**Wheeled inspection patrol robot for electrical substations**

**Who needs it**
- Grid operators who read gauges and check joints on foot, day and night.
- The robot drives a stored route, takes visible and thermal pictures at set points, reports by radio and returns to its dock.

**Volume and price**
- 120 a year.
- Production cost at most €15,000; tooling at most €30,000 in all.

**Driving**
- Turns round in a 1.0 m aisle.
- 1.0 m/s on level paving; climbs and holds on 15° ramps.
- Clears 50 mm stones between its wheels.
- At most 950 mm high with the cameras at any angle; at most 65 kg, for two people to lift.

**Looking**
- Aims all round, from 80° up to 30° down.
- Reaches any new view within 3 s and keeps its aim without power.
- The camera head carries 1.7 kg besides its cameras.

**Power and dock**
- 25.6 V supply; 5 h at 120 W; recharged within 8 h.
- The existing dock has two sprung contacts, 10 mm square, centred 251 and 216 mm above the floor. Each presses with 20 N; together they supply 29.2 V, 7 A. The robot may stand 45 mm off to either side and 2 mm high or low.

**Safety**
- Emergency stop by hand.
- Stops at a touch in front, and before open trenches.

**Environment**
- Outdoors, IP54, -10 to 60 °C.

**Our shop and suppliers**
- We assemble and wire in house, with a general machine shop. Regional suppliers cast, forge, mould, extrude, print, form plastics and rubber, cut and bend sheet, weld, cut gears, make circuit boards and coat.

**Design reasoning**

**What the yard asks of the machine**

I size for the 65 kg limit, which is 638 N. A 15° ramp pulls back with 638 × sin 15° = 165 N. A rigid frame on rough paving can stand on two wheels, so one wheel carries 319 N, and I allow five times that for knocks.

**Turning in a 1.0 m aisle**

1. *Four driven wheels, steered by skidding.* With a 320 mm wheelbase and 35° of front steering, the bumper's outer end would sweep a circle of about 1.8 m. Turning on the spot, it sweeps 0.91 m.

2. *Drive torque.* The ramp needs 165 × 0.11 / 4 = 4.5 N m a wheel. Turning on the spot governs: with friction of 0.8, 0.8 × 159 N × 160/183.5 × 0.11 m = 12.2 N m. The gear motors give 12 N m continuously and 24 at peak, and a turn lasts seconds. At 100 rpm, a 220 mm tyre gives 1.15 m/s. The motor's spring brake gives 0.35 × 30 = 10.5 N m, and gear friction adds to it, so the robot holds on the ramp without power.

**Four drives and a battery in one tub**

3. *Upright motors.* An in-line drive is about 172 mm long with gearbox, motor, brake and encoder. Two need 344 mm, and the tub is 245 mm wide inside. Right-angle gearboxes stand the motors up at the tub's ends and leave the middle to the battery.

4. *A welded steel tub.* The floor is 1.9 mm sheet, the sides 2.66 mm. A casting needs a pattern and machining; cut and bent sheet needs no tool, which suits 120 a year and the tooling limit.

5. *The battery leaves downward on a door.* Taking it out upward would mean lifting the shell at every change. The price is that a change needs a stand.

**Wheels that have to survive knocks**

6. *Own bearings.* A wheel on the gearbox's 14 mm shaft, 55 mm out, would bend it with 319 × 55 = 17.5 N m, and skidding sideways adds 0.8 × 319 × 110 = 28 N m. Together they make 169 MPa, before the keyway or any knock. So a hollow C45 axle runs in two 6005 bearings in a turned aluminium housing, and the keyed shaft passes torque. At the outer bearing the 25/20 mm axle sees 319 × 22.5 = 7.2 N m and the same 28 from skidding, or 39 MPa; a fivefold knock makes 195, under C45's yield of about 300. The bearings fall short: 21 mm apart, they put 35.2 / 0.021 + 319 = 2.0 kN on the outer one, and the knock 10 kN, past a 6005's static 6.55 kN. They must be larger or farther apart.

**A light shell that carries nothing heavy**

7. *Formed ASA, 3 mm.* In 1.5 mm steel the shell's roughly 0.6 m² would weigh 7 kg, against 2 kg. An injection mould for a cover 630 × 502 mm would consume the tooling money. Vacuum forming asks for draft, 2° on the shell and 3° on the turret, and generous corners.

8. *The head stands on posts.* A 3 mm roof would let the cameras sway. A 6.35 mm aluminium deck carries four 19 mm posts, a plate under the roof and four risers. A 10 kg head at 5 g pushes with 490 N, or 123 N a post. Over 183 mm that bends each end with 11.2 N m, or 17 MPa. Tipping adds 490 × 334 / 240 = 680 N along a post, or 2 MPa. The weakest section, a riser's 12 mm spigot round its thread, sees 123 × 106 / 2 = 6.5 N m, or 41 MPa of the 240 at which 6061-T6 yields.

9. *The laser scanner sits below the head, under a visor.* On a mast above, it would see all round but stand in the cameras' upward view. Here it is blind astern, so two ultrasonic rangers watch there and the robot reverses only at a creep. Clothing can swallow their sound and a leg be pinned, so a second safety edge, across the rear and clear of the dock, must stop the wheels in reverse.

**Any view in three seconds**

10. *Endless pan.* With a cable loop and an end stop, a small change across the stop costs nearly a full turn: 3.6 s at 100°/s. An 18-way slip ring makes 180° the longest swing, about 2 s. Eight ways carry both cameras' Ethernet; the rest carry supply and bus.

11. *Worm drives instead of spur gears with brakes.* A single-start worm, module 1 on 18 mm, has a lead angle of 3.2° and locks itself. The stepper's 0.25 N m gives 0.25 × 50 × 0.4 = 5 N m, and I rate each axis at 3. The 1.7 kg load, 69 mm ahead of the tilt axis, needs 1.15 N m, and the cameras, 0.54 kg some 35 mm ahead, add 0.2. Pan needs about 1 N m to start 0.1 kg m² at 10 rad/s².

12. *Two pods on one hollow shaft.* They balance across the housing, and their leads pass through the shaft. The tilt axis is 732 mm high. The pods' corners sweep 114.5 mm, so the top stays at 846 mm.

**Stopping, charging and weather**

13. *Three ways to stop.* The stop button cuts the drives' supply and closes the brakes. A safety edge fronts the bumper, and within a metre of any obstacle that it senses the robot creeps at 0.15 m/s. Drop sensors, one by each wheel, look 460 mm beyond the axles. From 1.15 m/s, 50 ms and 3 m/s² take 58 + 220 = 278 mm.

14. *Power.* The battery holds 25.6 × 30 = 768 Wh; the duty needs 600. Two brass strips meet the dock. Of its 7 A, 5 go to the battery: 6 h.

15. *Air through filters.* A hooded fan blows past motors and battery. At its rated 35 m³/h, 120 W warm the air by 10 K.

**How the pieces are made**

- Tub, battery door, rear panel, charging box: steel sheet, laser-cut and bent where needed, powder coated.
- Deck, head plate, scanner shelf: laser-cut aluminium plate.
- Axles, bearing housings, spindle, hub, worms: turned.
- Head base, covers, arms: milled.
- Centre housing and pods: aluminium extrusion, sawn and machined, because the section repeats.
- Posts: sawn bar, tapped at both ends.
- Tyres: moulded rubber, bonded to turned rims.
- Shell lugs: printed.
- Bought: gear motors, steppers, worm wheels, bearings, seals, battery, drivers, computer, scanner, cameras, slip ring.

**Order of assembly and service**

1. Weld and coat the tub; fit fan and rangers.
2. Lower in the gear motors, push on the axle cartridges from outside, screw through, then add wheels, bumper and charging box.
3. Equip the deck and screw it to the tub. Add scanner, head plate and risers.
4. Lower the shell and screw it from below; add the turret.
5. Build the head on a bench, choosing shims for the bearings and both worms. Join its three couplers, bolt it down and close its housing.
6. Hang the battery door last.

Cables run inside, except the short leads to the bumper and the charging strips, which pass grommets in the tub's walls. Leads to head, shell and battery have loops, so each can be unplugged as it comes off.

**Check against the brief**

- Turning in 1.0 m: met, 0.91 m, if it pivots about its middle; its drift as it skids is to be tested.
- Speed: met in the open, 1.15 m/s on the level with nothing within a metre. Between the walls of a 1.0 m aisle it creeps at 0.15 m/s and misses the target; can the buyer accept that there? On slopes over 5° I limit it to 0.5 m/s.
- 15° ramp: torque and brakes suffice; grip to be tested wet.
- 50 mm clearance: met, 64 mm under the door's screw heads.
- Height: met, 846 of 950 mm at the worst tilt.
- Mass: to be weighed. The budget is 50 kg; a tally of pieces gives about 57.
- Aim: met in movement, with endless pan and 90° each way in tilt. The antenna is 50 mm long. Looking straight back and 30° down, a lens is 177 mm above the roof and 139 mm ahead of the antenna, so the line over the tip meets the roof 139 × 50 / 127 = 55 mm behind it. The flat roof reaches 65 mm, so the antenna hides only roof; at 120 mm the line would pass the edge and the tip would stand in the view. The short antenna's radio range has to be tested.
- New view in 3 s: met by calculation, about 2 s.
- Aim without power: to be tested under vibration.
- 1.7 kg on the head: met in torque, about 1.35 of 3 N m with the cameras. A mount for it isn't in the model yet and must be added.
- 25.6 V, 5 h, recharge in 8 h: met on capacity, 768 Wh and 6 h; to be tested in frost.
- Dock: met in height and offset. Each strip's flat face is 120 × 16 mm; contact and error need 100 × 14. Against the contacts' 40 N the brakes hold 4 × 10.5 / 0.11 = 382 N. The strips lie 13 mm in from the deck's rear edge, and the rear safety edge must stand out beyond that to touch first, so the contacts' reach past both is to be tested.
- Emergency stop: provided; to be tested.
- Touch and trench stops: to be tested. At 0.15 m/s, reaction uses 7.5 of the edge's 11 mm, so the robot must brake at 3.2 m/s² or more in the rest. Four wheels at 12 N m give 436 N, or 6.7 m/s² at 65 kg, if the paving grips. Down a 15° ramp it needs 3.2 + 2.5 = 5.7 m/s², so friction of 0.6: missed in the wet, until a slower creep is set there.
- Touch in reverse, which the brief doesn't ask but point 9 needs: missed. Still to be worked out are the rear edge's place, for which we need the dock's drawing, its relay, and a stop for reverse, since the motor drivers have only a forward enable.
- IP54 and -10 to 60 °C: missed in the heat, on paper; the rest is to be tested. At 60 °C outside, the air is thinner and warms by 12 K, past the battery's 70 °C limit, before sun or dusty filters add to it. A fan and filters that together pass 70 m³/h even when dusty must replace these: they halve the rise to 6 K, but take more room and power. Still to be worked out are their sizes, against the pressure that dusty filters cost, and their place, as the front motors stand only 69 mm apart. Whether the 4 K left cover the sun is to be tested.
- Cost and tooling: not costed; prices must be summed against €15,000 a robot, and those of moulds and dies against €30,000. Bent sheet, formed covers and short extrusions serve them.
- Weak spots, open until the buyer agrees to them: no suspension, so a wheel can lift on rough ground; creeping in reverse; a stand for battery changes.

**Open points, not yet in the model that follows**

- Rear safety edge: holds up release.
- Larger fan and filters: hold up release.
- Stronger wheel bearings, slower creep down wet ramps, a mount for the head's 1.7 kg: hold up release.

design.py (build123d, millimetres) builds the pieces and their assembly, and ends with product, the parts list, where each made piece names the folder of its shop programs. Its other words: bodies: what moves as one, the first standing still; joins: how the copies of a body hold; joints: a tree, each at 0 in the pose drawn; couples: gears, screws, belts and cables; rolls: how it runs on the floor; cables: drawn only; order: each copy with the way it comes from, and how far; show: about six seconds of the product at work; along: threaded on before the wire is fixed; yearly: how many are made in a year; spec: the ratings, loads, sizes and flows of such a product; drives: what moves each axis; tools: tool points with their payload; tolerances: datums, sizes and fits that matter, by piece. Part 1 of 4:

FILE: design.py
"""Wheeled inspection patrol robot: four driven wheels, a formed shell and a pan-tilt camera head. x is to its right, y forward."""

import functools
import math

from build123d import *

# ---------------------------------------------------------------- standard sizes
PITCH = {3: 0.5, 4: 0.7, 5: 0.8, 6: 1.0}
CLEAR = {3: 3.4, 4: 4.5, 5: 5.5, 6: 6.6}
CAP_HEAD = {3: 5.5, 4: 7, 5: 8.5, 6: 10}  # ISO 4762
BUTTON_HEAD = {3: (5.7, 1.65), 4: (7.6, 2.2), 5: (9.5, 2.75), 6: (10.5, 3.3)}  # ISO 7380
SINK = 2.24  # ISO 10642: a countersunk head's diameter over the thread's
COUNTERBORE = {3: (6.5, 3.4), 4: (8, 4.4)}
CLINCH = {3: (4.2, 6.3), 4: (5.4, 7.9), 5: (6.4, 8.7)}  # self-clinching nuts: hole, body
BEARINGS = {"6005": (25, 32, 47, 12), "6805": (25, 28.8, 37, 7), "71807": (35, 38.8, 47, 7), "608": (8, 12.5, 22, 7)}
KEY_W, KEY_SEAT, KEY_WAY, KEY_L = 5, 3, 2.3, 14  # DIN 6885 key 5 x 5
FIT = 0.01  # the ring of a ball bearing that turns is this much tight; the standing ring slides
AXLE_D, SPINDLE_D, TILT_D, NUT_PITCH = BEARINGS["6005"][0], BEARINGS["71807"][0], BEARINGS["6805"][0], 1.5
WHEEL_SEAT, TILT_SEAT, CARRIER_SEAT = BEARINGS["6005"][2], BEARINGS["6805"][2], BEARINGS["608"][2] + 0.02
PAN_SEAT, SPINDLE_SEAT = BEARINGS["71807"][2] - FIT, SPINDLE_D - 0.02
DOWEL_D, DOWEL_TIGHT, DOWEL_FREE = 3, 2.98, 3.02  # a locating pin and its two reamed holes
POST_THREAD, LID_THREAD, TILT_THREAD, CARRIER_THREAD, SLED_THREAD = 14, 7, 7.5, 6.5, 6  # depths of blind threads
# Seals as cut and as squeezed: rubber and gasket sheet between flat faces, foam where bent, welded or formed pieces meet
GASKET_T, GASKET_SET, JOINTING_T, JOINTING_SET = 1, 0.85, 0.5, 0.4
FOAM_T, FOAM_SET, PAD_T, PAD_SET, FOAM_SPACER = 3, 2, 7, 5, 10  # screws clamp through spacers as thick as the squeezed foam
CORD, O_RING_GROOVE = 1.5, (2, 1.1)  # O-rings: groove's width and depth
SHEET_T, THIN_T, STOUT_T, PLATE_T = 1.9, 1.52, 3.04, 6.35
BUSH_HOLE, BUSH_L = 11, 5  # nylon bushes line the holes for the safety edge's and the cameras' leads
SIDES = (-1, 1)


def tan(degrees):
    return math.tan(math.radians(degrees))


def polar(radius, degrees):
    return radius * math.cos(math.radians(degrees)), radius * math.sin(math.radians(degrees))


def ring(radius, count, start=0):
    return [polar(radius, start + 360 * k / count) for k in range(count)]


def corners(a, b, x=0, y=0):
    return [(x + i * a, y + j * b) for i in SIDES for j in SIDES]


def both_sides(half):
    """A closed outline from its right half, which runs toward +y."""
    return [*half, *[(-x, *rest) for x, *rest in reversed(half)]]


# ---------------------------------------------------------------- shell and turret
DECK_Z = 300
DECK_TOP = DECK_Z + PLATE_T
SHELL_HALF, SHELL_REAR, SHELL_FRONT, SHELL_TOP = 251, -314, 316, 508
SHELL_FOOT, TURRET_FOOT = DECK_TOP + FOAM_SET, SHELL_TOP + 0.1  # the shell stands on its lugs and squeezes the seal
SHELL_REAR_R, SHELL_FRONT_R, EDGE_R, BLEND_R = 63, 84, 6, 5
SHELL_WALL, DRAFT = 3, 2
ROOF_HALF, ROOF_FALL = 165, 27  # the flat top, and the facet on each side of it
NOSE_Y, NOSE_FALL = 14, 18
LEDGE_HALF, LEDGE_REAR, LEDGE_FRONT, LEDGE_R, LEDGE_RISE = 109, -130, 230, 10, 1
NOTCH_FOOT, NOTCH_HALF, NOTCH_TOP, NOTCH_R = 156, 131, 363, 8
WINDOW_W, WINDOW_H, WINDOW_R, WINDOW_Z = 102, 22, 2, 482
STOP_Z, STOP_HOLE = 446, 22.5
STOP_PLATE = (80, 40, 5)  # spreads a slap on the button
ANTENNA_Y, ANTENNA_L, ANTENNA_HOLE = -236, 50, 6.5  # so short that from the cameras it hides only the roof
LUG_X, LUG_YS, LUG_L, LUG_H, LUG_BACK, BOND_LINE = 238, (-215, 0, 205), 36, 24, 8, 0.1
REAR_LUG_X, REAR_LUG_L = 178, 20  # a short lug holds the rear wall's foot on each side of the notch
# Two keepers, bonded above the notch, hook behind the rear panel as the shell is lowered, and hold the wall against the panel's gasket
KEEPER_X, KEEPER_L, KEEPER_H, KEEPER_T, KEEPER_GAP, KEEPER_HOOK, KEEPER_LEAD_IN = 82, 156, 15, 4, 1.5, 8, (2, 5)
TURRET_HALF, TURRET_REAR, TURRET_FRONT, TURRET_R, TURRET_DRAFT, TURRET_EDGE_R = 113, -195, 115, 38, 3, 5
VISOR_HALF, VISOR_ROOT, VISOR_FRONT, VISOR_R, VISOR_Z = 91, 134, 202, 32, 582
SLOT_Y, SLOT_Z, SLOT_STEP_Y = 82, 562, 127

# ---------------------------------------------------------------- wheels and drives; z runs outward from the tub's side
TYRE_R, TYRE_W, TREAD_DEEP, TREAD_BLOCKS, TREAD_GAP, TREAD_GROOVE = 110, 43, 3.5, 36, 8, 4
WHEELBASE, TUB_HALF = 320, 125
RIM_Z, RIM_R, RIM_LIP_R, RIM_LIP_T, RIM_WELL_R, WEB_Z, WEB_T = 37, 92, 95, 3, 87, 25, 9
SPOKES, SPOKE_W, SPOKE_FROM, SPOKE_TO, SPOKE_FILLET, SPOKE_SLOT = 5, 26, 37, 82, 7, (58, 36, 10)
HUB_PILOT, HUB_FLANGE, HUB_FLANGE_Z, HUB_BOLTS = 30, 61, 54, ring(25, 4)
HUB_RING_D, HUB_RING_H = 70, 3  # the bolts stand on a ring that is proud of the spokes
GEAR_PILOT, GEAR_SHAFT, GEAR_SCREWS = 50, 14, ring(35, 4, 45)  # 60 mm gearbox frame
HOUSING_FLANGE, HOUSING_FLANGE_T, HOUSING_D, HOUSING_L = 82, 8, 58, 52
INNER_BEARING_Z, OUTER_BEARING_Z, SEAL_Z, AXLE_END, AXLE_LAND, AXLE_SEAL_OD = 9, 30, 44.5, 4.5, 28, 40
AXLE_TOP = RIM_Z + WEB_Z + 6
MOTOR_Z, MOTOR_SIDE = -62, 57  # the upright motor's axis

TYRE_PROFILE = [(RIM_R, 0), (TYRE_R - 9, 0), (TYRE_R, 4), (TYRE_R, (TYRE_W - TREAD_GROOVE) / 2), (TYRE_R - 2, (TYRE_W - TREAD_GROOVE) / 2 + 1),
                (TYRE_R - 2, (TYRE_W + TREAD_GROOVE) / 2 - 1), (TYRE_R, (TYRE_W + TREAD_GROOVE) / 2), (TYRE_R, TYRE_W - 4), (TYRE_R - 9, TYRE_W),
                (RIM_LIP_R, TYRE_W), (RIM_LIP_R, TYRE_W - RIM_LIP_T), (RIM_R, TYRE_W - RIM_LIP_T)]
# A turned piece is its outside and its bore, each (diameter, z) with z rising.
RIM_OUT = [(2 * RIM_R - 2, 0), (2 * RIM_R, 1), (2 * RIM_R, TYRE_W - RIM_LIP_T), (2 * RIM_LIP_R, TYRE_W - RIM_LIP_T), (2 * RIM_LIP_R, TYRE_W - 0.5), (2 * RIM_LIP_R - 1, TYRE_W)]
RIM_IN = [(2 * RIM_WELL_R, 0), (2 * RIM_WELL_R, WEB_Z - 2), (2 * RIM_WELL_R - 4, WEB_Z), (HUB_PILOT + 1, WEB_Z), (HUB_PILOT, WEB_Z + 0.5), (HUB_PILOT, WEB_Z + WEB_T),
          (2 * RIM_WELL_R - 4, WEB_Z + WEB_T), (2 * RIM_WELL_R, WEB_Z + WEB_T + 2), (2 * RIM_WELL_R + 2, TYRE_W - 1), (2 * RIM_WELL_R + 4, TYRE_W)]
HOUSING_OUT = [(HOUSING_FLANGE - 1, JOINTING_SET), (HOUSING_FLANGE, JOINTING_SET + 0.5), (HOUSING_FLANGE, HOUSING_FLANGE_T), (HOUSING_D, HOUSING_FLANGE_T), (HOUSING_D, HOUSING_L - 2), (HOUSING_D - 4, HOUSING_L)]
HOUSING_IN = [(GEAR_PILOT + 1, JOINTING_SET), (GEAR_PILOT, JOINTING_SET + 0.5), (GEAR_PILOT, 3.6), (48, 3.6), (WHEEL_SEAT, 4.1), (WHEEL_SEAT, OUTER_BEARING_Z + 12), (AXLE_SEAL_OD, OUTER_BEARING_Z + 12),
              (AXLE_SEAL_OD, HOUSING_L - 0.5), (AXLE_SEAL_OD + 1, HOUSING_L)]
HOUSING_GROOVE = (49.5, INNER_BEARING_Z - 1.85, 1.85)  # DIN 472 circlip 47 x 1.75: diameter, from, width
AXLE_OUT = [(24, AXLE_END), (AXLE_D + FIT, AXLE_END + 0.8), (AXLE_D + FIT, OUTER_BEARING_Z + 12), (AXLE_LAND - 0.6, OUTER_BEARING_Z + 12), (AXLE_LAND, OUTER_BEARING_Z + 13), (AXLE_LAND, HUB_FLANGE_Z),
            (HUB_FLANGE, HUB_FLANGE_Z), (HUB_FLANGE, RIM_Z + WEB_Z), (HUB_PILOT - 0.05, RIM_Z + WEB_Z), (HUB_PILOT - 0.05, AXLE_TOP - 0.5), (HUB_PILOT - 1, AXLE_TOP)]
AXLE_RELIEF, KEYWAY_END = 20, 35  # past the gearbox's shaft the bore opens, so that the keyway is short and is gauged from both ends
AXLE_IN = [(GEAR_SHAFT + 1, AXLE_END), (GEAR_SHAFT, AXLE_END + 0.5), (GEAR_SHAFT, KEYWAY_END), (AXLE_RELIEF, KEYWAY_END), (AXLE_RELIEF, AXLE_TOP - 0.5), (AXLE_RELIEF + 1, AXLE_TOP)]
AXLE_GROOVE = (23.9, INNER_BEARING_Z - 1.3, 1.3)  # DIN 471 circlip 25 x 1.2
AXLE_SPACER = (31, 25.2, OUTER_BEARING_Z - INNER_BEARING_Z - 12)  # outside, bore, length
HUB_CAP_OUT = [(AXLE_RELIEF - 1, -8), (AXLE_RELIEF - 0.06, -7), (AXLE_RELIEF - 0.06, 0), (25, 0), (25, 2), (20, 4)]

# ---------------------------------------------------------------- tub and what hangs on it
TUB_END, TUB_Z, TUB_CORNER, TUB_SIDE_T, TUB_LAND, TUB_FLANGE = 200, 71, 15, 2.66, 3.5, 28  # the slanted corners stand 3 clear of the gearboxes' flanges
TUB_SCREW_X, TUB_SCREW_YS = 142, (-185, -62, 62, 185)
TUB_SCREWS = [(s * TUB_SCREW_X, y) for s in SIDES for y in TUB_SCREW_YS]
TUB_FLOOR, TUB_TOP = TUB_Z + SHEET_T, DECK_Z - FOAM_SET
TUB_PATH = [(-TUB_END + SHEET_T / 2, TUB_TOP), (-TUB_END + SHEET_T / 2, TUB_Z + TUB_CORNER + SHEET_T / 2), (-TUB_END + TUB_CORNER + SHEET_T / 2, TUB_Z + SHEET_T / 2)]
TUB_PATH += [(-y, z) for y, z in reversed(TUB_PATH)]
TUB_SIDE_PATH = [(-TUB_SIDE_T / 2, TUB_Z - TUB_LAND), (-TUB_SIDE_T / 2, TUB_TOP - TUB_SIDE_T / 2), (TUB_FLANGE, TUB_TOP - TUB_SIDE_T / 2)]
GROMMET_HOLE, CHARGE_GROMMET = 12, (0, 268)  # x, z in the rear wall
BUMPER_GROMMET_XS, BUMPER_GROMMET_Z = (-20, 20, 0), 150  # in the front wall, for the leads of both rangers and the edge
# A hooded filter fan in the front wall blows past motors and battery into the shell; the air leaves through a filter under the computer
FAN_Z, FAN_HOLE, FAN_FLANGE, FAN_HOOD, FILTER_T = 238, 76, (104, 104, 6), (84, 84, 44), 3
FAN_HOLES = corners(46, 46)
# The battery is strapped to a door in the tub's floor, and comes out downward with it
BATTERY_W, BATTERY_L, BATTERY_H, STRAP_W, STRAP_FOOT, TRAY_LIP, TRAY_L = 150, 220, 170, 40, 24, 22, 120
DOOR, DOOR_TOP, DOOR_X, DOOR_YS = (200, 316, 8), TUB_Z - FOAM_SET, 92, (50, 150)
DOOR_SLIDE, KEYHOLE_D, DOOR_HOLE = 8, 10.5, 6  # it hangs by keyholes on its four middle screws while the others go in; its end screws let it fit one way only
DOOR_HANGERS = corners(DOOR_X, DOOR_YS[0])
DOOR_SCREWS = [*DOOR_HANGERS, *corners(DOOR_X, DOOR_YS[1]), (0, -DOOR_YS[1]), *[(s * 36, DOOR_YS[1]) for s in SIDES]]
BATTERY_Z = DOOR_TOP + THIN_T
BATTERY_TOP = BATTERY_Z + BATTERY_H
STRAP_Y, STRAP_Z = BATTERY_L / 2 + 3, BATTERY_TOP + PAD_SET + SHEET_T / 2
STRAP_PATH = [(-STRAP_Y - STRAP_FOOT, DOOR_TOP + SHEET_T / 2), (-STRAP_Y, DOOR_TOP + SHEET_T / 2), (-STRAP_Y, STRAP_Z)]
STRAP_PATH += [(-y, z) for y, z in reversed(STRAP_PATH)]
STRAP_STUDS = corners(10, STRAP_Y + 14)
STRAP_TOP, PACK_PLUG, PACK_PLUG_Y, PACK_PITCH = STRAP_Z + SHEET_T / 2, (37, 81, 16), -30, 16  # the battery's half of its plug is bolted to the strap
PLUG_STUDS = [(s * 9.5, PACK_PLUG_Y - 20) for s in SIDES]
BATTERY_TRAY_PATH = both_sides([(BATTERY_W / 2 + 3, THIN_T / 2), (BATTERY_W / 2 + 3, TRAY_LIP)])
BATTERY_TRAY_PATH = BATTERY_TRAY_PATH[-2:] + BATTERY_TRAY_PATH[:2]

BLOCK_W, BLOCK_H, BLOCK_T, BLOCK_Y, BLOCK_Z = 184, 112, 10, -287, 241  # the charging block; BLOCK_Y is its back
BLOCK_SCREWS = [(s * x, z) for s in SIDES for x, z in ((79, 28), (79, -22), (44, -47))]
STRIP_L, STRIP_H, STRIP_T, STRIP_R, STRIP_SUNK, STRIP_BEVEL, STRIP_ZS, STRIP_SCREW, STRIP_THREAD = 122, 18, 9, 3.5, 5, 1, (10, -25), 40, 6.2
# Each lead's terminal is clamped to its strip through a brass sleeve, which stands proud of the block's back, so no laminate lies in the contact
SLEEVE_D, SLEEVE_BORE, SLEEVE_HOLE, SLEEVE_PROUD = 6, 4.3, 6.5, 0.1
SLEEVE_L = BLOCK_T - STRIP_SUNK + SLEEVE_PROUD
STRIP_TERMINALS, STRIP_FIXINGS = [[(x, z) for z in STRIP_ZS] for x in (-STRIP_SCREW, STRIP_SCREW)]
BOX_X, BOX_FLANGE, BOX_WINDOW = BLOCK_W / 2 - THIN_T / 2, 26, (112, 62)
BOX_FOOT, BOX_GASKET_W = -TUB_END - GASKET_SET, 20
BOX_PATH = [(-BOX_X - BOX_FLANGE, BOX_FOOT - THIN_T / 2), (-BOX_X, BOX_FOOT - THIN_T / 2), (-BOX_X, BLOCK_Y + THIN_T / 2)]
BOX_PATH += [(-x, y) for x, y in reversed(BOX_PATH)]
BOX_SCREW_X, BOX_SCREW_Z = 107, 40
BOX_SCREWS = corners(BOX_SCREW_X, BOX_SCREW_Z, 0, BLOCK_Z)

RAIL_Y, RAIL_Z, RAIL_DEEP, RAIL_H, RAIL_WALL = 372, 108, 14, 28, 3
RAIL_STRAIGHT, RAIL_BEND_R, RAIL_BEND, EDGE_BEND = 246, 460, 16, 17.5  # the edge's closed ends stand beyond the rail
RAIL_SECTION = [(-RAIL_DEEP / 2, -RAIL_H / 2), (RAIL_DEEP / 2, -RAIL_H / 2), (RAIL_DEEP / 2, RAIL_WALL - RAIL_H / 2), (RAIL_WALL - RAIL_DEEP / 2, RAIL_WALL - RAIL_H / 2)]
RAIL_SECTION += [(a, -b) for a, b in reversed(RAIL_SECTION)]
RAIL_BACK = RAIL_Y - RAIL_DEEP / 2
# The bumper's bracket is a braced channel whose cheeks carry the tub's sides forward
BRACKET_HALF, BRACKET_Z, BRACKET_H, BRACKET_FRONT, BRACE_W = TUB_HALF - TUB_SIDE_T, RAIL_Z - RAIL_H / 2, 76, RAIL_BACK - TUB_SIDE_T, 16
BRACKET_PATH = [(s * (BRACKET_HALF - SHEET_T / 2), BRACKET_Z + z) for s, z in ((-1, BRACKET_H), (-1, SHEET_T / 2), (1, SHEET_T / 2), (1, BRACKET_H))]
RAIL_SCREWS = [s * x for s in SIDES for x in (40, 105)]
WING_X, WING_L, WING_RIM = 180, 130, 10  # a wing on each cheek backs the rail's swept end
# Ultrasonic rangers hear what lies under the scanner's beams, and astern: two on ears of the bumper's plate, behind the rail's face, and two in the tub's rear wall
RANGER_X, RANGER_FRONT_Z, RANGER_REAR_Z, RANGER_EAR = 104, 140, 160, 14
RANGER_HEAD, RANGER_HEAD_L, RANGER_NECK, RANGER_NECK_L, RANGER_HOLE = (28, 22, 8), 12, 12, 12, 12.4

# ---------------------------------------------------------------- deck and what stands on it
HATCH_W, HATCH_L, HATCH_R = 156, 226, 4
DROP_SIZE, DROP_PLACES, DROP_LEAD_HOLE = (30, 36, 52), corners(227, WHEELBASE / 2), 8
# Each beam leans away from the robot's middle, passes over the bumper and meets the floor 460 beyond its axle; uneven screws keep it so
DROP_LEAN, DROP_LENS, DROP_HOLES = 60, 32, [(0, -12), (0, 9)]
OUTLET_AT, OUTLET_HOLE, OUTLET_FLANGE, OUTLET_HOLES = (190, -20), (48, 90, 6), (64, 124, 6), corners(24, 55)
# Worked from below, under the overhangs: name, place and neck
SWITCHES = {"Main breaker": ((-170, 268), 12), "Logic breaker": ((-120, 275), 12), "Brake release": ((150, -266), 19)}
BREAKER_SIZES, BREAKER_NECK, VENT_D = {"Main breaker": (40, 20, 48), "Logic breaker": (26, 14, 32)}, 13, 12
PANEL_SET, PANEL_HALF, PANEL_TOP, PANEL_FOOT, PANEL_SCREWS = SHELL_WALL + FOAM_SET, 166, 371, 28, (-150, -55, 55, 150)  # it stands PANEL_SET behind the shell's face
PANEL_Y = SHELL_REAR + PANEL_SET / math.cos(math.radians(DRAFT))
PANEL_PATH = [(PANEL_Y + SHEET_T / 2 / math.cos(math.radians(DRAFT)) + (z - DECK_TOP) * tan(DRAFT), z) for z in (PANEL_TOP, DECK_TOP + SHEET_T / 2)]
PANEL_PATH.append((PANEL_Y + PANEL_FOOT, DECK_TOP + SHEET_T / 2))
PANEL_SCREW_Y = SHELL_REAR + 25
SOCKET_X, SOCKET_Z, SOCKET_HOLE, SOCKET_FLANGE, SOCKET_SCREWS = 111, 339, 24.4, (34, 40, 4), corners(12.5, 15.5)
POWER_Z, POWER_HOLE = 334, 25.3
PAN_Y = -17
POST_D, POST_L, POST_PLACES = 19.05, 183, corners(89, 60, 0, PAN_Y)  # 3/4 inch bar
LEDGE_TOP, ROOF_HOLE, TRUNK = SHELL_TOP + LEDGE_RISE, 23, [(-5, 0, 5.5), (0, -5, 4.5), (5, 0, 4.5), (0, 5, 3)]  # the cables through the roof (x, y, d)
# The head's plate lies under the roof, and four risers carry the head: with the head off, turret and shell lift straight off them
HEAD_PLATE, HEAD_PLATE_Z, HEAD_WINDOW, HEAD_CABLE_HOLE = (200, 150, 10), DECK_TOP + POST_L, (96, 96, 12), 50
RISER_Z, RISER_H, RISER_SPIGOT, RISER_SUNK, RISER_PLAY = HEAD_PLATE_Z + PLATE_T, 106, 12, 1.5, 1.5
SCANNER_Y, SCANNER_D, SCANNER_H, SCANNER_HOLE = 137, 103, 72, 106
SCANNER_THREAD, SCANNER_PINS, SCANNER_PIN_D = (6.35, 1.27, 7.1), [(s * 44.45, 0) for s in SIDES], 4  # its mount: 1/4-20 between two dowels
STAND_D, STAND_L, STAND_PLACES, SHELF = 15.875, 189, corners(62, 28, 0, 158), (146, 112, 10)  # 5/8 inch bar
SHELF_Y, SHELF_Z = SCANNER_Y + 5, DECK_TOP + STAND_L
BULKHEAD_Y, BULKHEAD_HALF, BULKHEAD_FOOT, BULKHEAD_H = SLOT_Y - 4, 103, 18, 84  # bedded on the roof in elastic sealant
BULKHEAD_PATH = [(BULKHEAD_Y - BULKHEAD_FOOT, LEDGE_TOP + THIN_T / 2), (BULKHEAD_Y, LEDGE_TOP + THIN_T / 2), (BULKHEAD_Y, LEDGE_TOP + BULKHEAD_H)]
MICROPHONE = (80, 545)  # x, z in the bulkhead
TRAY, TRAY_X, TRAY_Y, MOUNT_H = (116, 420, 8), 162, -20, 15  # the electronics tray on rubber mounts
TRAY_MOUNTS = corners(46, 198, TRAY_X, TRAY_Y)
TRAY_TOP = DECK_TOP + MOUNT_H + STOUT_T
EAR, EAR_T, UNIT_LAND = 12, 2.5, 10  # the tray is open under each unit but for this land
# Bought electronics: body (w, l, h), the axis along which its ears lie, screws a side, and its places
UNITS = {"Motor driver": ((130, 70, 30), "x", 2, [(0, -200, DECK_TOP), (0, 250, DECK_TOP)]),
         "Brake chopper": ((80, 36, 26), "x", 1, [(0, -139, DECK_TOP)]),
         "Converter": ((60, 74, 30), "y", 1, [(-183, -212, DECK_TOP)]),
         "Contactor": ((48, 48, 52), "y", 1, [(-183, 80, DECK_TOP)]),
         "Busbar": ((28, 56, 26), "y", 1, [(-183, 190, DECK_TOP)]),
         "Edge relay": ((40, 56, 28), "y", 1, [(-110, -165, DECK_TOP)]),
         "Lead fuse": ((22, 32, 18), "y", 1, [(-110, 165, DECK_TOP)]),
         "Inertial unit": ((40, 40, 18), "y", 1, [(125, 255, DECK_TOP)]),
         "Computer": ((108, 140, 50), "y", 2, [(TRAY_X, -20, TRAY_TOP)]),
         "Ethernet switch": ((72, 70, 26), "y", 1, [(TRAY_X, 125, TRAY_TOP)]),
         "Radio": ((72, 70, 24), "y", 1, [(TRAY_X, -165, TRAY_TOP)])}
BOARD_T = 1.6
CONTROL_BOARD, CONTROL_AT, STANDOFF_H = (76, 190, 3), (-186, -62), 10
CONTROL_HOLES = corners(33, 90) + [(s * 33, 0) for s in SIDES]
CONTROL_PLUGS = {name: (side * 27, y) for side, row in zip(SIDES, (
    {"battery": 79, "button": 65, "converter": 51, "coil": 33, "release": 16, "stop": -12, "edge": -28, "drop 1": -44, "drop 2": -56, "fan": -72},
    {"strips": 79, "socket": 65, "head": 42, "can": 18, "pack": -12, "computer": -24, "display": -36, "drop 3": -48, "drop 4": -60})) for name, y in row.items()}
CONTROL_PLUGS.update({f"ranger {k + 1}": (19, -30 - 12 * k) for k in range(4)})

# ---------------------------------------------------------------- head: pan; heights are from the underside of its base
BASE_Z = RISER_Z + RISER_H
TURRET_TOP, RING_T, RING_SET = BASE_Z - FOAM_SET, 6, 5  # a rubber ring on each riser presses the turret against the head's gasket
RISER_SHOULDER = TURRET_TOP - SHELL_WALL - RING_SET - RISER_Z
RISER_OUT = [(POST_D - 1, 0), (POST_D, 0.5), (POST_D, RISER_SHOULDER - 0.5), (POST_D - 1, RISER_SHOULDER), (RISER_SPIGOT - 0.05, RISER_SHOULDER),
             (RISER_SPIGOT - 0.05, RISER_H + RISER_SUNK - 0.3), (RISER_SPIGOT - 0.65, RISER_H + RISER_SUNK)]
BASE_SIDE, BASE_R, BASE_T, BASE_BOLTS, BASE_HOLE = 146, 14, 6, corners(60, 60), 7
HEAD_BOLTS = [(x, y + PAN_Y) for x, y in BASE_BOLTS]
SPOT_D, SPOT_DEEP, WASHER_T = 13, 1, 1.6  # each bolt's flat washer lies in a spot face, under a spring washer
PEDESTAL_SIDE, PEDESTAL_R, PEDESTAL_H, PEDESTAL_EDGE_R = 112, 22, 24, 4
RIB_X, RIB_W, RIB_L, RIB_FILLET, FOOT_BLEND = 27, 4, 12, 4, 3
NECK_D, NECK_H = 100, 37
PAN_SEAL, WELL_D, WELL_Z, SPINDLE_SPIGOT, SPINDLE_SCREWS = (70, 90, 10), 76, 8, 28, ring(22.5, 4, 45)
PAN_BEARING_ZS, HUB_D, HUB_SPIGOT, HUB_SCREWS = (17, 35), 70, 52, ring(29.5, 4, 45)
HUB_O_RING = 65
FLOOR_Z, BODY_WALL, TILT_H = 39, 9, 130  # at any pan and tilt the pods' corners pass over the flange's bolts
WORM_H, WORM_D, WORM_L, MODULE, TEETH, FACE_W, BACKLASH, PRESSURE_ANGLE = 21.5, 18, 20, 1, 50, 10, 0.08, 20
# Each worm's carrier stands on a shim in a milled seat, CARRIER_LIFT clear of the wall. The shim is chosen from 0.46 to 1.37, in steps of 0.15, to bring the worm into its wheel's middle
CARRIER_SHIM_T, CARRIER_LIFT, SEAT_CUTTER = 0.91, 0.5, 15.875
LEAD = math.pi * MODULE
WHEEL_D = MODULE * TEETH
WORM_OFFSET = (WHEEL_D + WORM_D) / 2
PAN_WHEEL_Z = FLOOR_Z + BODY_WALL + CARRIER_LIFT + WORM_H
PAN_NUT_Z, PAN_NUT_H, PAN_RING = PAN_WHEEL_Z + FACE_W / 2, 7, (35, 39, 48, 13, 7)  # encoder ring: bore, hub, rim, length, where the rim starts
SPINDLE_TOP, SLIP_RING_D, SLIP_RING_L, SLIP_SCREW_Z = PAN_NUT_Z + 9, 22, 40, 50
PAN_KEY_Z, SPINDLE_FLANGE_T = PAN_WHEEL_Z - 6, 6
SPINDLE_OUT = [(SPINDLE_SPIGOT - 1, WELL_Z - 4), (SPINDLE_SPIGOT - 0.04, WELL_Z - 3.5), (SPINDLE_SPIGOT - 0.04, WELL_Z), (56, WELL_Z), (56, WELL_Z + SPINDLE_FLANGE_T), (38.5, WELL_Z + SPINDLE_FLANGE_T),
               (38.5, PAN_BEARING_ZS[0]), (SPINDLE_SEAT, PAN_BEARING_ZS[0]), (SPINDLE_SEAT, SPINDLE_TOP - 1), (33, SPINDLE_TOP)]
SPINDLE_BORE = 20  # passes the M12 coupler, and then each M8 coupler beside the leads that are already in
SPINDLE_IN = [(SPINDLE_BORE, WELL_Z - 4), (SPINDLE_BORE, SPINDLE_TOP - SLIP_RING_L), (SLIP_RING_D + 0.1, SPINDLE_TOP - SLIP_RING_L), (SLIP_RING_D + 0.1, SPINDLE_TOP - 0.5), (SLIP_RING_D + 1, SPINDLE_TOP)]
SPINDLE_RELIEF = (32.7, PAN_NUT_Z - 3, 3)  # behind the M35 x 1.5 thread
HUB_Z, HUB_TOP = PAN_BEARING_ZS[0] - 2, PAN_BEARING_ZS[1] + 7
HUB_OUT = [(HUB_D - 2, HUB_Z), (HUB_D, HUB_Z + 2), (HUB_D, FLOOR_Z), (HUB_SPIGOT - 0.04, FLOOR_Z), (HUB_SPIGOT - 0.04, HUB_TOP - 0.7), (HUB_SPIGOT - 1, HUB_TOP - 0.2)]
HUB_IN = [(43, HUB_Z), (43, PAN_BEARING_ZS[0]), (PAN_SEAT, PAN_BEARING_ZS[0]), (PAN_SEAT, HUB_TOP - 0.7), (48, HUB_TOP - 0.2)]
# The pan bearings are a matched pair, back to back. Their two spacers are ground together, so the lock nut gives them the pair's own light preload and no more
PAN_SPACER = (46.8, 43, PAN_BEARING_ZS[1] - PAN_BEARING_ZS[0] - 7)
PAN_INNER_SPACER = (38.5, 35.1, PAN_SPACER[2])
PAN_SHIM = (51.8, 42, 0.3)  # DIN 988 42 x 52, whose outside is d12; chosen to fill the room over the upper outer ring with the hub's flange seated
PILOT_DEEP = HUB_TOP + PAN_SHIM[2] - FLOOR_Z
FORK_W, FORK_X, FORK_SCREWS, ROTOR_D, ROTOR_FLAT = 20, 31, [(41.5, s * 5) for s in SIDES], 12, 5  # turns the slip ring's rotor
FORK_SLOT = (ROTOR_D + 3, 2 * ROTOR_FLAT + 0.4, 2)  # length, width, corner radius: it drives the rotor by its flats and leaves it afloat
FORK_PATH = [(46.5, FLOOR_Z + BODY_WALL + SHEET_T / 2), (FORK_X, FLOOR_Z + BODY_WALL + SHEET_T / 2), (FORK_X, SPINDLE_TOP + 4), (-10, SPINDLE_TOP + 4)]
READER, READER_GAP, READER_SCREW = (18, 22, 10), 0.5, (14, 7)  # encoder readers

# ---------------------------------------------------------------- head: centre housing, about the tilt axis
BODY_W, BODY_TOP, BODY_L, BODY_R, ROOM_R = 124, 48, 80, 10, 7
BODY_BOTTOM, WALL_X = FLOOR_Z - TILT_H, BODY_W / 2 - BODY_WALL
COVER_T, COVER_FLOOR, COVER_EDGE_R, COVER_LIP, COVER_NOTCH = 18, 3, 4, 6, 8
COVER_SCREWS = [(s * x, z) for s in SIDES for x, z in ((28, BODY_TOP - 3.5), (28, BODY_BOTTOM + 3.5), (BODY_W / 2 - 3.5, BODY_BOTTOM + 19))]
# The head board stands on two blocks in the housing's rear mouth, with its sockets facing the cover
HEAD_BOARD, HEAD_BOARD_Y, HEAD_BOARD_Z, HEAD_BOARD_SCREW = (102, 32, 5), -35, 22, (46.5, 6)
BOARD_BLOCK, BOARD_BLOCK_Z, BOARD_BLOCK_THREAD = (12, 8, 14), 21.5, 9
HEAD_PLUGS = {"pan reader": -41, "pan motor": -28, "tilt motor": -3, "thermal": 6.5, "zoom": 14, "slip ring": 26, "tilt reader": 41}  # along its lower edge
HEAD_PLUG_Y, FLOOR_HOLE = -11.5, 43
# The worm module: x along the worm toward its pulley, z up from its shim
CARRIER_L, CARRIER_W, CARRIER_H, CARRIER_GAP, CARRIER_BASE, CARRIER_WAIST = 60, 28, 36, 36, 10, 16
# The carrier swings on one pin, which takes the worm's thrust. Its screws stand in slots, which move the worm 0.4 each way to set the backlash, and are then sealed in
CARRIER_SCREWS, CARRIER_SLOT, CARRIER_SUNK = [(s * 21, 0) for s in SIDES], 1, COUNTERBORE[4][1] + CARRIER_LIFT
CARRIER_PINS, CARRIER_PIN_L, CARRIER_PIN_HOLE = [(27, -s * 5.5) for s in SIDES], 8, 8.5  # pan's, tilt's; punched on into the carrier, the pin frees it
SEAT_L, SEAT_W = CARRIER_L + 1, CARRIER_W + 2
WORM_BEARING_XS, WORM_RELIEF = (-27, 23), 18
PLATE_SCREWS = [(s * 10.2, z) for s in SIDES for z in (5.5, 32)]
BELT_SPAN, PULLEY_L, PULLEY_X, BELT_W = 40, 16, 34, 6  # GT2 belt, 120 long
MOTOR_H, MOTOR_PLATE_W, MOTOR_SLOT = WORM_H + BELT_SPAN, 40, 1.5
STEPPER_SIDE, STEPPER_L, STEPPER_SHAFT, STEPPER_PILOT, STEPPER_SCREWS = 42.3, 40, 20, 22, corners(15.5, 15.5)  # NEMA 17
WORM_END, WORM_FLAT, WORM_SEAT = PULLEY_X + PULLEY_L, 3.5, 8 + FIT / 2
WORM_OUT = [(7, WORM_BEARING_XS[0]), (WORM_SEAT, WORM_BEARING_XS[0] + 0.5), (WORM_SEAT, WORM_BEARING_XS[0] + 7), (12, WORM_BEARING_XS[0] + 7), (12, -WORM_L / 2 - 4), (WORM_D + 2 * MODULE, -WORM_L / 2),
            (WORM_D + 2 * MODULE, WORM_L / 2), (12, WORM_L / 2 + 4), (12, WORM_BEARING_XS[1]), (WORM_SEAT, WORM_BEARING_XS[1]), (WORM_SEAT, WORM_BEARING_XS[1] + 7),
            (7.98, WORM_BEARING_XS[1] + 8), (7.98, WORM_END - 0.5), (7, WORM_END)]
WORM_ROOT_W = LEAD / 2 - 2.5 * MODULE * tan(PRESSURE_ANGLE)
TIP_D = WHEEL_D + 2.6 * MODULE  # over the rims beside the throat
PAN_WHEEL_FOOT = HUB_TOP + PAN_RING[3] - PAN_WHEEL_Z
PAN_WHEEL_OUT = [(45, PAN_WHEEL_FOOT), (45, -FACE_W / 2), (TIP_D, -FACE_W / 2), (TIP_D, FACE_W / 2)]
PAN_WHEEL_IN = [(36, PAN_WHEEL_FOOT), (SPINDLE_D + 0.01, PAN_WHEEL_FOOT + 0.5), (SPINDLE_D + 0.01, FACE_W / 2)]

# ---------------------------------------------------------------- head: tilt and pods
TILT_BEARING_X, TILT_END, TILT_BORE, TILT_WAIST, TILT_COLLAR = 53, 70, 13, 22, 29
LEAD_X, LEAD_LEAN = -16, 45  # the cameras' leads enter from above and behind, clear of both steppers over the whole range
TILT_WHEEL_X = -WALL_X + CARRIER_LIFT + WORM_H
TILT_RING = (25.06, 28.5, 36, 11, 3)
TILT_KEY_X, TILT_SCREW_R, CLOCK_PIN_L = TILT_WHEEL_X - 6, 9.5, 10  # a pin between two screws clocks each arm to the shaft
TILT_SCREWS = ring(TILT_SCREW_R, 4, 45)
TILT_STEPS = (TILT_WHEEL_X + FACE_W / 2, TILT_BEARING_X - TILT_RING[3])
TILT_OUT = [(24, -TILT_END), (TILT_D + FIT, -TILT_END + 1), (TILT_D + FIT, TILT_STEPS[0]), (TILT_COLLAR, TILT_STEPS[0]), (TILT_COLLAR, TILT_STEPS[0] + 4), (TILT_WAIST, TILT_STEPS[0] + 4),
            (TILT_WAIST, TILT_STEPS[1] - 4), (TILT_COLLAR, TILT_STEPS[1] - 4), (TILT_COLLAR, TILT_STEPS[1]), (TILT_D + FIT, TILT_STEPS[1]), (TILT_D + FIT, TILT_END - 1), (24, TILT_END)]
TILT_WHEEL_FOOT = -TILT_BEARING_X - TILT_WHEEL_X
TILT_WHEEL_OUT = [(28.5, TILT_WHEEL_FOOT), (28.5, TILT_WHEEL_FOOT + 2), (36, TILT_WHEEL_FOOT + 2), (36, -FACE_W / 2), (TIP_D, -FACE_W / 2), (TIP_D, FACE_W / 2)]
TILT_WHEEL_IN = [(TILT_D + 0.03, TILT_WHEEL_FOOT), (TILT_D + 0.03, FACE_W / 2 - 0.5), (26, FACE_W / 2)]
CAP_D, CAP_T, CAP_SEAL, CAP_SCREWS = 54, 5, (25, 33, 4), ring(22.8, 4, 45)
TILT_SHIM = (36.8, 31, 0.3)  # one between each cap and its bearing, chosen to leave the shaft 0 to 0.05 of end play
CAP_FOOT = TILT_BEARING_X + BEARINGS["6805"][3] + TILT_SHIM[2] - BODY_W / 2
CAP_OUT = [(36.3, CAP_FOOT), (36.95, CAP_FOOT + 0.3), (36.95, 0), (CAP_D, 0), (CAP_D, CAP_T - 0.4), (CAP_D - 0.8, CAP_T)]
CAP_IN = [(31, CAP_FOOT), (31, CAP_T - CAP_SEAL[2]), (CAP_SEAL[1], CAP_T - CAP_SEAL[2]), (CAP_SEAL[1], CAP_T - 0.4), (CAP_SEAL[1] + 0.8, CAP_T)]
TILT_RANGE, PIN_D, PIN_HOLE, PIN_R, PIN_PROUD = 90, 5, 4.98, 33, 5  # the hard stop lies 3 degrees past the range
STOP_PINS = [polar(PIN_R, -90 + s * (TILT_RANGE + 3 + 2 * math.degrees(math.asin(PIN_D / 2 / PIN_R)))) for s in SIDES]
POD_ARM_X, POD_ARM_T, POD_ARM_HALF, POD_ARM_TOP, POD_ARM_BOTTOM, POD_ARM_R = 68, 8, 92, 22, -46, 5
POD_SCREWS, POD_PORT, ARM_O_RING, PIN_SUNK = corners(76, 23, 0, -12), 28, 31, 4
ARM_PILOT = TILT_D + 0.04
POD_W, POD_H, POD_L, POD_R, POD_WALL, POD_INNER_WALL, POD_BOSS = 95, 110, 188, 11, 2.5, 6, 5
POD_X = POD_ARM_X + POD_ARM_T + POD_W / 2
LID_T, LID_PROUD, LID_EDGE_R, LID_SCREWS = 6, 1.5, 3, corners(40.5, 48.5)
VENT_Z = 10
SPIGOT, PANE_D, PANE_T, APERTURE = (68, 94, 4), 62, 3, 56  # front plates
PANE_SEAT = PANE_D + 1  # each window is bedded in 0.5 of silicone all round
SLED_W, SLED_Z, SLED_L, SLED_SCREWS, CAMERA_SCREWS = 60, -32, 92, [(s * 22, -43) for s in SIDES], corners(15, 16, 0, -62)
SLED_PATH = [(-SPIGOT[2] - STOUT_T / 2, SLED_Z - 18), (-SPIGOT[2] - STOUT_T / 2, SLED_Z - STOUT_T / 2), (-SLED_L, SLED_Z - STOUT_T / 2)]


# ================================================================ sketches and features that many pieces use
UP = (Align.CENTER, Align.CENTER, Align.MIN)
DOWN = (Align.CENTER, Align.CENTER, Align.MAX)
X, Y, Z = Vector(1, 0, 0), Vector(0, 1, 0), Vector(0, 0, 1)


def at(origin, z=Z, x=None):
    """A place with its z axis (and its x axis) along the given ways."""
    return Plane(origin=origin, z_dir=z, x_dir=x if x is not None else (Y if abs(Vector(z).X) > 0.9 else X)).location


def outline(points):
    """A sketch from its corners (x, y) or (x, y, radius)."""
    with BuildSketch() as sketch:
        Polygon(*[p[:2] for p in points], align=None)
        for x, y, *radius in points:
            if radius and radius[0]:
                fillet(sketch.vertices().sort_by_distance((x, y, 0))[0], radius[0])
    return sketch.sketch


def slab(width, length, radius, x=0, y=0):
    with BuildSketch() as sketch:
        with Locations((x, y)):
            RectangleRounded(width, length, radius)
    return sketch.sketch


def turned(outside, bore=None):
    """A body about z from its outside and its bore, each (diameter, z) with z rising."""
    bore = bore or [(0, outside[0][1]), (0, outside[-1][1])]
    with BuildPart() as body:
        with BuildSketch(Plane.XZ):
            Polygon(*[(d / 2, z) for d, z in [*outside, *reversed(bore)]], align=None)
        revolve(axis=Axis.Z)
    return body.part


def tube(outside, bore, length, start=0):
    return turned([(outside, start), (outside, start + length)], [(bore, start), (bore, start + length)])


def folded(path, thickness):
    """The section of a bent sheet from its middle line; every bend has an inner radius of one thickness."""
    points = [Vector(*p) for p in path]
    ways = [(b - a).normalized() for a, b in zip(points, points[1:])]
    faces = []
    for side in SIDES:
        face = []
        for p, a, b in zip(points, [ways[0], *ways], [*ways, ways[-1]]):
            q = p + Z.cross(a + b) * (side * thickness / 2 / (1 + a.dot(b)))
            turn = a.cross(b).Z * side
            face.append((q.X, q.Y, 0 if abs(turn) < 1e-9 else thickness if turn > 0 else 2 * thickness))
        faces.append(face)
    return outline(faces[0] + faces[1][::-1])


def core_depth(d, depth):
    """How deep a blind hole is drilled for a thread of this depth."""
    return depth + 2 * PITCH[d]


@functools.cache
def blind_thread(d, depth):
    """The room of a blind tapped hole, below z = 0."""
    return turned([(d - PITCH[d], -core_depth(d, depth)), (d - PITCH[d], -depth), (d, -depth), (d, 0)])


@functools.cache
def sunk_hole(d, depth):
    """The room of a counterbored clearance hole, below z = 0."""
    wide, deep = COUNTERBORE[d]
    return turned([(CLEAR[d], -depth), (CLEAR[d], -deep), (wide, -deep), (wide, 0)])


def o_ring_groove(bore):
    """Its room, above z = 0."""
    return tube(bore + 2 * O_RING_GROOVE[0], bore, O_RING_GROOVE[1])


def round_gasket(outside, bore, screws, d):
    with BuildPart() as gasket:
        add(tube(outside, bore, JOINTING_T))
        with Locations(*screws):
            Hole(CLEAR[d] / 2)
    return gasket.part


# ================================================================ shell and turret
def shell_plan(inset=0):
    half, rear, front = SHELL_HALF - inset, SHELL_REAR + inset, SHELL_FRONT - inset
    return outline(both_sides([(half, rear, SHELL_REAR_R - inset), (half, front, SHELL_FRONT_R - inset)]))


@functools.cache
def shell_body(inset=0):
    """The shell's outer shape, or with inset the room in it: a faceted core, grown by its edge radius and blended into the ledge."""
    below, high = 20, 100
    with BuildPart() as core:
        extrude(Pos(0, 0, DECK_TOP - below) * shell_plan(EDGE_R - below * tan(DRAFT)), SHELL_TOP - EDGE_R - DECK_TOP + below, dir=Z, taper=DRAFT)
        split(bisect_by=Plane((0, NOSE_Y, SHELL_TOP), z_dir=(0, tan(NOSE_FALL), 1)).offset(-EDGE_R), keep=Keep.BOTTOM)
        for side in SIDES:
            for fall in (0, NOSE_FALL):
                split(bisect_by=Plane((side * ROOF_HALF, NOSE_Y, SHELL_TOP), z_dir=(side * tan(ROOF_FALL), tan(fall), 1)).offset(-EDGE_R), keep=Keep.BOTTOM)
    grow = high * tan(DRAFT) - EDGE_R
    foot = slab(2 * (LEDGE_HALF + grow), LEDGE_FRONT - LEDGE_REAR + 2 * grow, LEDGE_R + grow, 0, (LEDGE_FRONT + LEDGE_REAR) / 2)
    with BuildPart() as ledge:  # carries the flat top forward under the scanner
        extrude(Pos(0, 0, SHELL_TOP + LEDGE_RISE - EDGE_R - high) * foot, high, taper=DRAFT)
    grown = [offset(solid.part, EDGE_R + BLEND_R, kind=Kind.ARC) for solid in (core, ledge)]
    return offset(grown[0] + grown[1], -BLEND_R - inset, kind=Kind.ARC)


def rear_wall(z, y=SHELL_REAR):
    """The place on the outside of the shell's rear wall at this height, or on a face parallel to it whose foot is at y."""
    return at((0, y + (z - DECK_TOP) * tan(DRAFT), z), (0, -1, tan(DRAFT)), X)


def shell_notch():
    flare = 10 * (NOTCH_FOOT - NOTCH_HALF) / (NOTCH_TOP - DECK_TOP)
    return outline(both_sides([(NOTCH_FOOT + flare, DECK_TOP - 10), (NOTCH_HALF, NOTCH_TOP, NOTCH_R)]))


def make_shell():
    outer, inner = shell_body(), shell_body(SHELL_WALL)
    with BuildPart() as shell:
        add(outer)
        split(bisect_by=Plane.XY.offset(SHELL_FOOT))
        add(inner, mode=Mode.SUBTRACT)
        with Locations(*[(x, y, SHELL_TOP) for x, y in [*HEAD_BOLTS, (0, PAN_Y)]]):
            Hole(ROOF_HOLE / 2, 10)
        with Locations((0, SCANNER_Y, SHELL_TOP)):
            Hole(SCANNER_HOLE / 2, 10)
        with Locations((0, ANTENNA_Y, SHELL_TOP)):
            Hole(ANTENNA_HOLE / 2, 10)
        extrude(at((0, SHELL_REAR, 0), -Y) * shell_notch(), 12, both=True, mode=Mode.SUBTRACT)
        extrude(at(rear_wall(WINDOW_Z).position, -Y) * slab(WINDOW_W, WINDOW_H, WINDOW_R), 8, both=True, mode=Mode.SUBTRACT)
        with Locations(rear_wall(STOP_Z)):
            Hole(STOP_HOLE / 2, 8)
    return shell.part


def turret_body(inset=0):
    """The turret's outer shape with its visor, or with inset the room in it."""
    below = 10
    shrink = inset - below * tan(TURRET_DRAFT)
    with BuildSketch() as plan:
        add(outline(both_sides([(TURRET_HALF, TURRET_REAR, TURRET_R), (TURRET_HALF, TURRET_FRONT, 24), (VISOR_HALF, VISOR_ROOT, 10), (VISOR_HALF, VISOR_FRONT, VISOR_R)])))
        offset(amount=-shrink)
    with BuildPart() as body:
        extrude(Pos(0, 0, SHELL_TOP - below) * plan.sketch, TURRET_TOP - inset - SHELL_TOP + below, dir=Z, taper=TURRET_DRAFT)
        fillet(body.edges().group_by(Axis.Z)[-1], TURRET_EDGE_R - inset)
    return body.part

def make_turret():
    with BuildPart() as turret:
        add(turret_body())
        split(bisect_by=Plane.XY.offset(TURRET_FOOT))
        add(turret_body(SHELL_WALL), mode=Mode.SUBTRACT)
        for y, z in ((SLOT_Y, SLOT_Z), (SLOT_STEP_Y, VISOR_Z)):  # the scanner looks out under the visor
            with Locations((0, y, z)):
                Box(3 * TURRET_HALF, VISOR_FRONT, 100, align=(Align.CENTER, Align.MIN, Align.MAX), mode=Mode.SUBTRACT)
        with Locations((0, PAN_Y, TURRET_TOP)):
            Hole(HEAD_CABLE_HOLE / 2, 10)
            with Locations(*BASE_BOLTS):
                Hole(RISER_SPIGOT / 2 + 0.5, 10)
    return turret.part


def wall_lug(length):
    """Bonded to the shell's wall, which lies toward +x; the origin is the mouth of its insert."""
    wall = SHELL_HALF - SHELL_WALL - LUG_X - BOND_LINE
    with BuildPart() as lug:
        extrude(Plane.XZ * outline([(-LUG_BACK, 0), (wall, 0), (wall - LUG_H * tan(DRAFT), LUG_H), (wall - 4, LUG_H), (-LUG_BACK, LUG_H / 2 + 2)]), length / 2, both=True)
        Hole(3, 10)
    return lug.part


def make_shell_lug():
    return wall_lug(LUG_L)


def make_rear_lug():
    return wall_lug(REAR_LUG_L)


def make_panel_keeper():
    """The x axis lies on the inner edge of the rear panel's top."""
    wall = lambda z: (BOND_LINE - FOAM_SET - SHEET_T + z * tan(DRAFT), z)
    hook = [(0, KEEPER_GAP), (0, KEEPER_LEAD_IN[1] - KEEPER_HOOK), (KEEPER_LEAD_IN[0], -KEEPER_HOOK), (KEEPER_T, -KEEPER_HOOK)]
    with BuildPart() as keeper:
        extrude(Plane.YZ * outline([wall(KEEPER_GAP), *hook, (KEEPER_T, KEEPER_H), wall(KEEPER_H)]), KEEPER_L / 2, both=True)
    return keeper.part


def make_scanner_seal():
    return tube(SCANNER_HOLE + 14, SCANNER_D - 0.6, 2)


def make_panel_gasket():
    """Foam, round the shell's notch; y = 0 is the deck's top."""
    with BuildPart() as gasket:
        with BuildSketch():
            Rectangle(2 * PANEL_HALF, PANEL_TOP - DECK_TOP, align=(Align.CENTER, Align.MIN))
            add(Pos(0, -DECK_TOP) * offset(shell_notch(), 1, mode=Mode.PRIVATE), mode=Mode.SUBTRACT)
        extrude(amount=FOAM_T)
    return gasket.part


def make_panel_sealant():
    """The panel's foot is bedded in sealant, which fills the groove under its bend from one leg of the gasket to the other."""
    high = 2 * SHEET_T
    with BuildPart() as bead:
        extrude(Plane.YZ * outline([(PANEL_Y, DECK_TOP), (PANEL_Y + 0.8 * high, DECK_TOP), (PANEL_Y + 0.8 * high, DECK_TOP + high / 2), (PANEL_Y, DECK_TOP + high)]), PANEL_HALF, both=True)
        add(make_rear_panel(), mode=Mode.SUBTRACT)
    return bead.part


def make_skirt_seal():
    """Foam tape under the shell's edge, as it is laid on the deck."""
    with BuildPart() as seal:
        extrude(shell_plan(0.2), FOAM_T, dir=Z)
        extrude(shell_plan(SHELL_WALL + 1), FOAM_T, dir=Z, mode=Mode.SUBTRACT)
        with Locations((0, SHELL_REAR, 0)):
            Box(2 * NOTCH_FOOT, 20, 10, mode=Mode.SUBTRACT)
    return seal.part


def make_stop_plate():
    with BuildPart() as plate:
        extrude(slab(*STOP_PLATE), THIN_T)
        Hole(STOP_HOLE / 2)
    return plate.part


def make_turret_pad():
    with BuildPart() as pad:
        Cylinder(POST_D / 2, RING_T, align=UP)
        Hole(RISER_SPIGOT / 2)
    return pad.part


def make_display_window():
    with BuildPart() as window:
        extrude(slab(WINDOW_W - 0.3, WINDOW_H - 0.3, WINDOW_R), -SHELL_WALL)
    return window.part


# ================================================================ wheels
def make_tyre():
    with BuildPart() as tyre:
        with BuildSketch(Plane.XZ):
            Polygon(*TYRE_PROFILE, align=None)
        revolve(axis=Axis.Z)
        for row, align in enumerate((Align.MAX, Align.MIN)):  # two staggered rows of blocks
            with Locations((0, 0, TYRE_W / 2)):
                with PolarLocations(TYRE_R, TREAD_BLOCKS, start_angle=(row - 0.5) * 180 / TREAD_BLOCKS):
                    Box(2 * TREAD_DEEP, TREAD_GAP, TYRE_W, align=(Align.CENTER, Align.CENTER, align), mode=Mode.SUBTRACT)
    return tyre.part


def rim_windows():
    with BuildSketch() as windows:
        Circle(SPOKE_TO)
        Circle(SPOKE_FROM, mode=Mode.SUBTRACT)
        with PolarLocations(SPOKE_TO / 2, SPOKES):
            Rectangle(SPOKE_TO + 2, SPOKE_W, mode=Mode.SUBTRACT)
        fillet(windows.vertices(), SPOKE_FILLET)
    return windows.sketch


def rim_slots():
    with BuildSketch() as slots:
        with PolarLocations(SPOKE_SLOT[0], SPOKES):
            SlotOverall(*SPOKE_SLOT[1:])
    return slots.sketch


def make_rim():
    with BuildPart() as rim:
        add(turned(RIM_OUT, RIM_IN))
        add(tube(2 * SPOKE_TO, HUB_RING_D, HUB_RING_H, WEB_Z + WEB_T - HUB_RING_H), mode=Mode.SUBTRACT)
        extrude(rim_windows(), TYRE_W, mode=Mode.SUBTRACT)
        extrude(rim_slots(), TYRE_W, mode=Mode.SUBTRACT)
        with Locations(*HUB_BOLTS):
            Hole(CLEAR[6] / 2)
    return rim.part


def make_bearing_housing():
    with BuildPart() as housing:
        add(turned(HOUSING_OUT, HOUSING_IN))
        with Locations((0, 0, HOUSING_GROOVE[1])):
            Cylinder(HOUSING_GROOVE[0] / 2, HOUSING_GROOVE[2], align=UP, mode=Mode.SUBTRACT)
        with Locations(*GEAR_SCREWS):
            Hole(CLEAR[5] / 2)
    return housing.part


def make_housing_gasket():
    return round_gasket(HOUSING_FLANGE, GEAR_PILOT + 0.5, GEAR_SCREWS, 5)


def keyway(bore):
    """The section that a broach cuts for the key, toward +x."""
    return outline([(0, -KEY_W / 2), (bore / 2 + KEY_WAY, -KEY_W / 2), (bore / 2 + KEY_WAY, KEY_W / 2), (0, KEY_W / 2)])


def make_axle():
    with BuildPart() as axle:
        add(turned(AXLE_OUT, AXLE_IN))
        add(tube(30, AXLE_GROOVE[0], AXLE_GROOVE[2], AXLE_GROOVE[1]), mode=Mode.SUBTRACT)
        extrude(keyway(GEAR_SHAFT), KEYWAY_END, dir=Z, mode=Mode.SUBTRACT)
        with Locations(*HUB_BOLTS):
            Hole(6 / 2)
    return axle.part


def make_axle_spacer():
    return tube(*AXLE_SPACER)


def make_hub_cap():
    return turned(HUB_CAP_OUT)


def make_gear_motor():
    """Right-angle planetary gearbox with its upright motor, brake and encoder; +x is up."""
    with BuildPart() as case:
        with BuildSketch(Plane.XY.offset(-TUB_SIDE_T)):
            Rectangle(62, 62)
            Circle(40, mode=Mode.INTERSECT)
        extrude(amount=-12)
        with Locations((0, 0, -TUB_SIDE_T)):
            Cylinder(GEAR_PILOT / 2 - 0.01, 6, align=UP)
            Cylinder(30, 32, align=DOWN)
        extrude(Pos(0, 0, MOTOR_Z) * slab(60, 60, 8), 30, both=True)
        extrude(at((30, 0, MOTOR_Z), X) * slab(MOTOR_SIDE, MOTOR_SIDE, 7), 92)  # motor
        with Locations(at((122, 0, MOTOR_Z), X)):
            Cylinder(27, 30, align=UP)  # brake
            Cylinder(22, 48, align=UP)  # encoder
        with Locations((100, 0, MOTOR_Z)):
            Box(24, MOTOR_SIDE + 12, 22)  # lead outlets
        with Locations((0, 0, 6 - TUB_SIDE_T)):
            Hole(10.1, 20)
        add(tube(30, 20, 8.4, -16.2), mode=Mode.SUBTRACT)  # the planet carrier's room
        with Locations(*[(x, y, -TUB_SIDE_T) for x, y in GEAR_SCREWS]):
            Hole(5 / 2, 11)
    return case.part


def make_gear_motor_shaft():
    """Its key 5 x 5 x 24 is drawn in one with it"""
    with BuildPart() as shaft:
        add(turned([(29.8, -16), (29.8, -8), (20, -8), (20, 3.5), (GEAR_SHAFT - 0.02, 3.5), (GEAR_SHAFT - 0.02, 32.5), (GEAR_SHAFT - 1, 33)]))
        with BuildSketch(Plane.YZ):
            with Locations((0, 19)):
                SlotOverall(24, KEY_W - 0.02, rotation=90)
        extrude(amount=GEAR_SHAFT / 2 + KEY_W - KEY_SEAT)
    return shaft.part


# ================================================================ tub, battery holder, charging box, bumper
def door_opening():
    """Passes the battery in its tray, and the strap's feet, over the door's slide."""
    x, y, notch, end = BATTERY_W / 2 + 7, BATTERY_L / 2 + 4, STRAP_W / 2 + 4, STRAP_Y + STRAP_FOOT + 3
    return outline(both_sides([(notch, -end, 4), (notch, -y, 4), (x, -y, 6), (x, y + DOOR_SLIDE, 6), (notch, y + DOOR_SLIDE, 4), (notch, end + DOOR_SLIDE, 4)]))


BUMPER_GROMMETS = [at((x, TUB_END, BUMPER_GROMMET_Z), Y) for x in BUMPER_GROMMET_XS]
FRONT_RANGERS = [at((s * RANGER_X, RAIL_BACK, RANGER_FRONT_Z), Y) for s in SIDES]
REAR_RANGERS = [at((s * RANGER_X, -TUB_END, RANGER_REAR_Z), -Y) for s in SIDES]
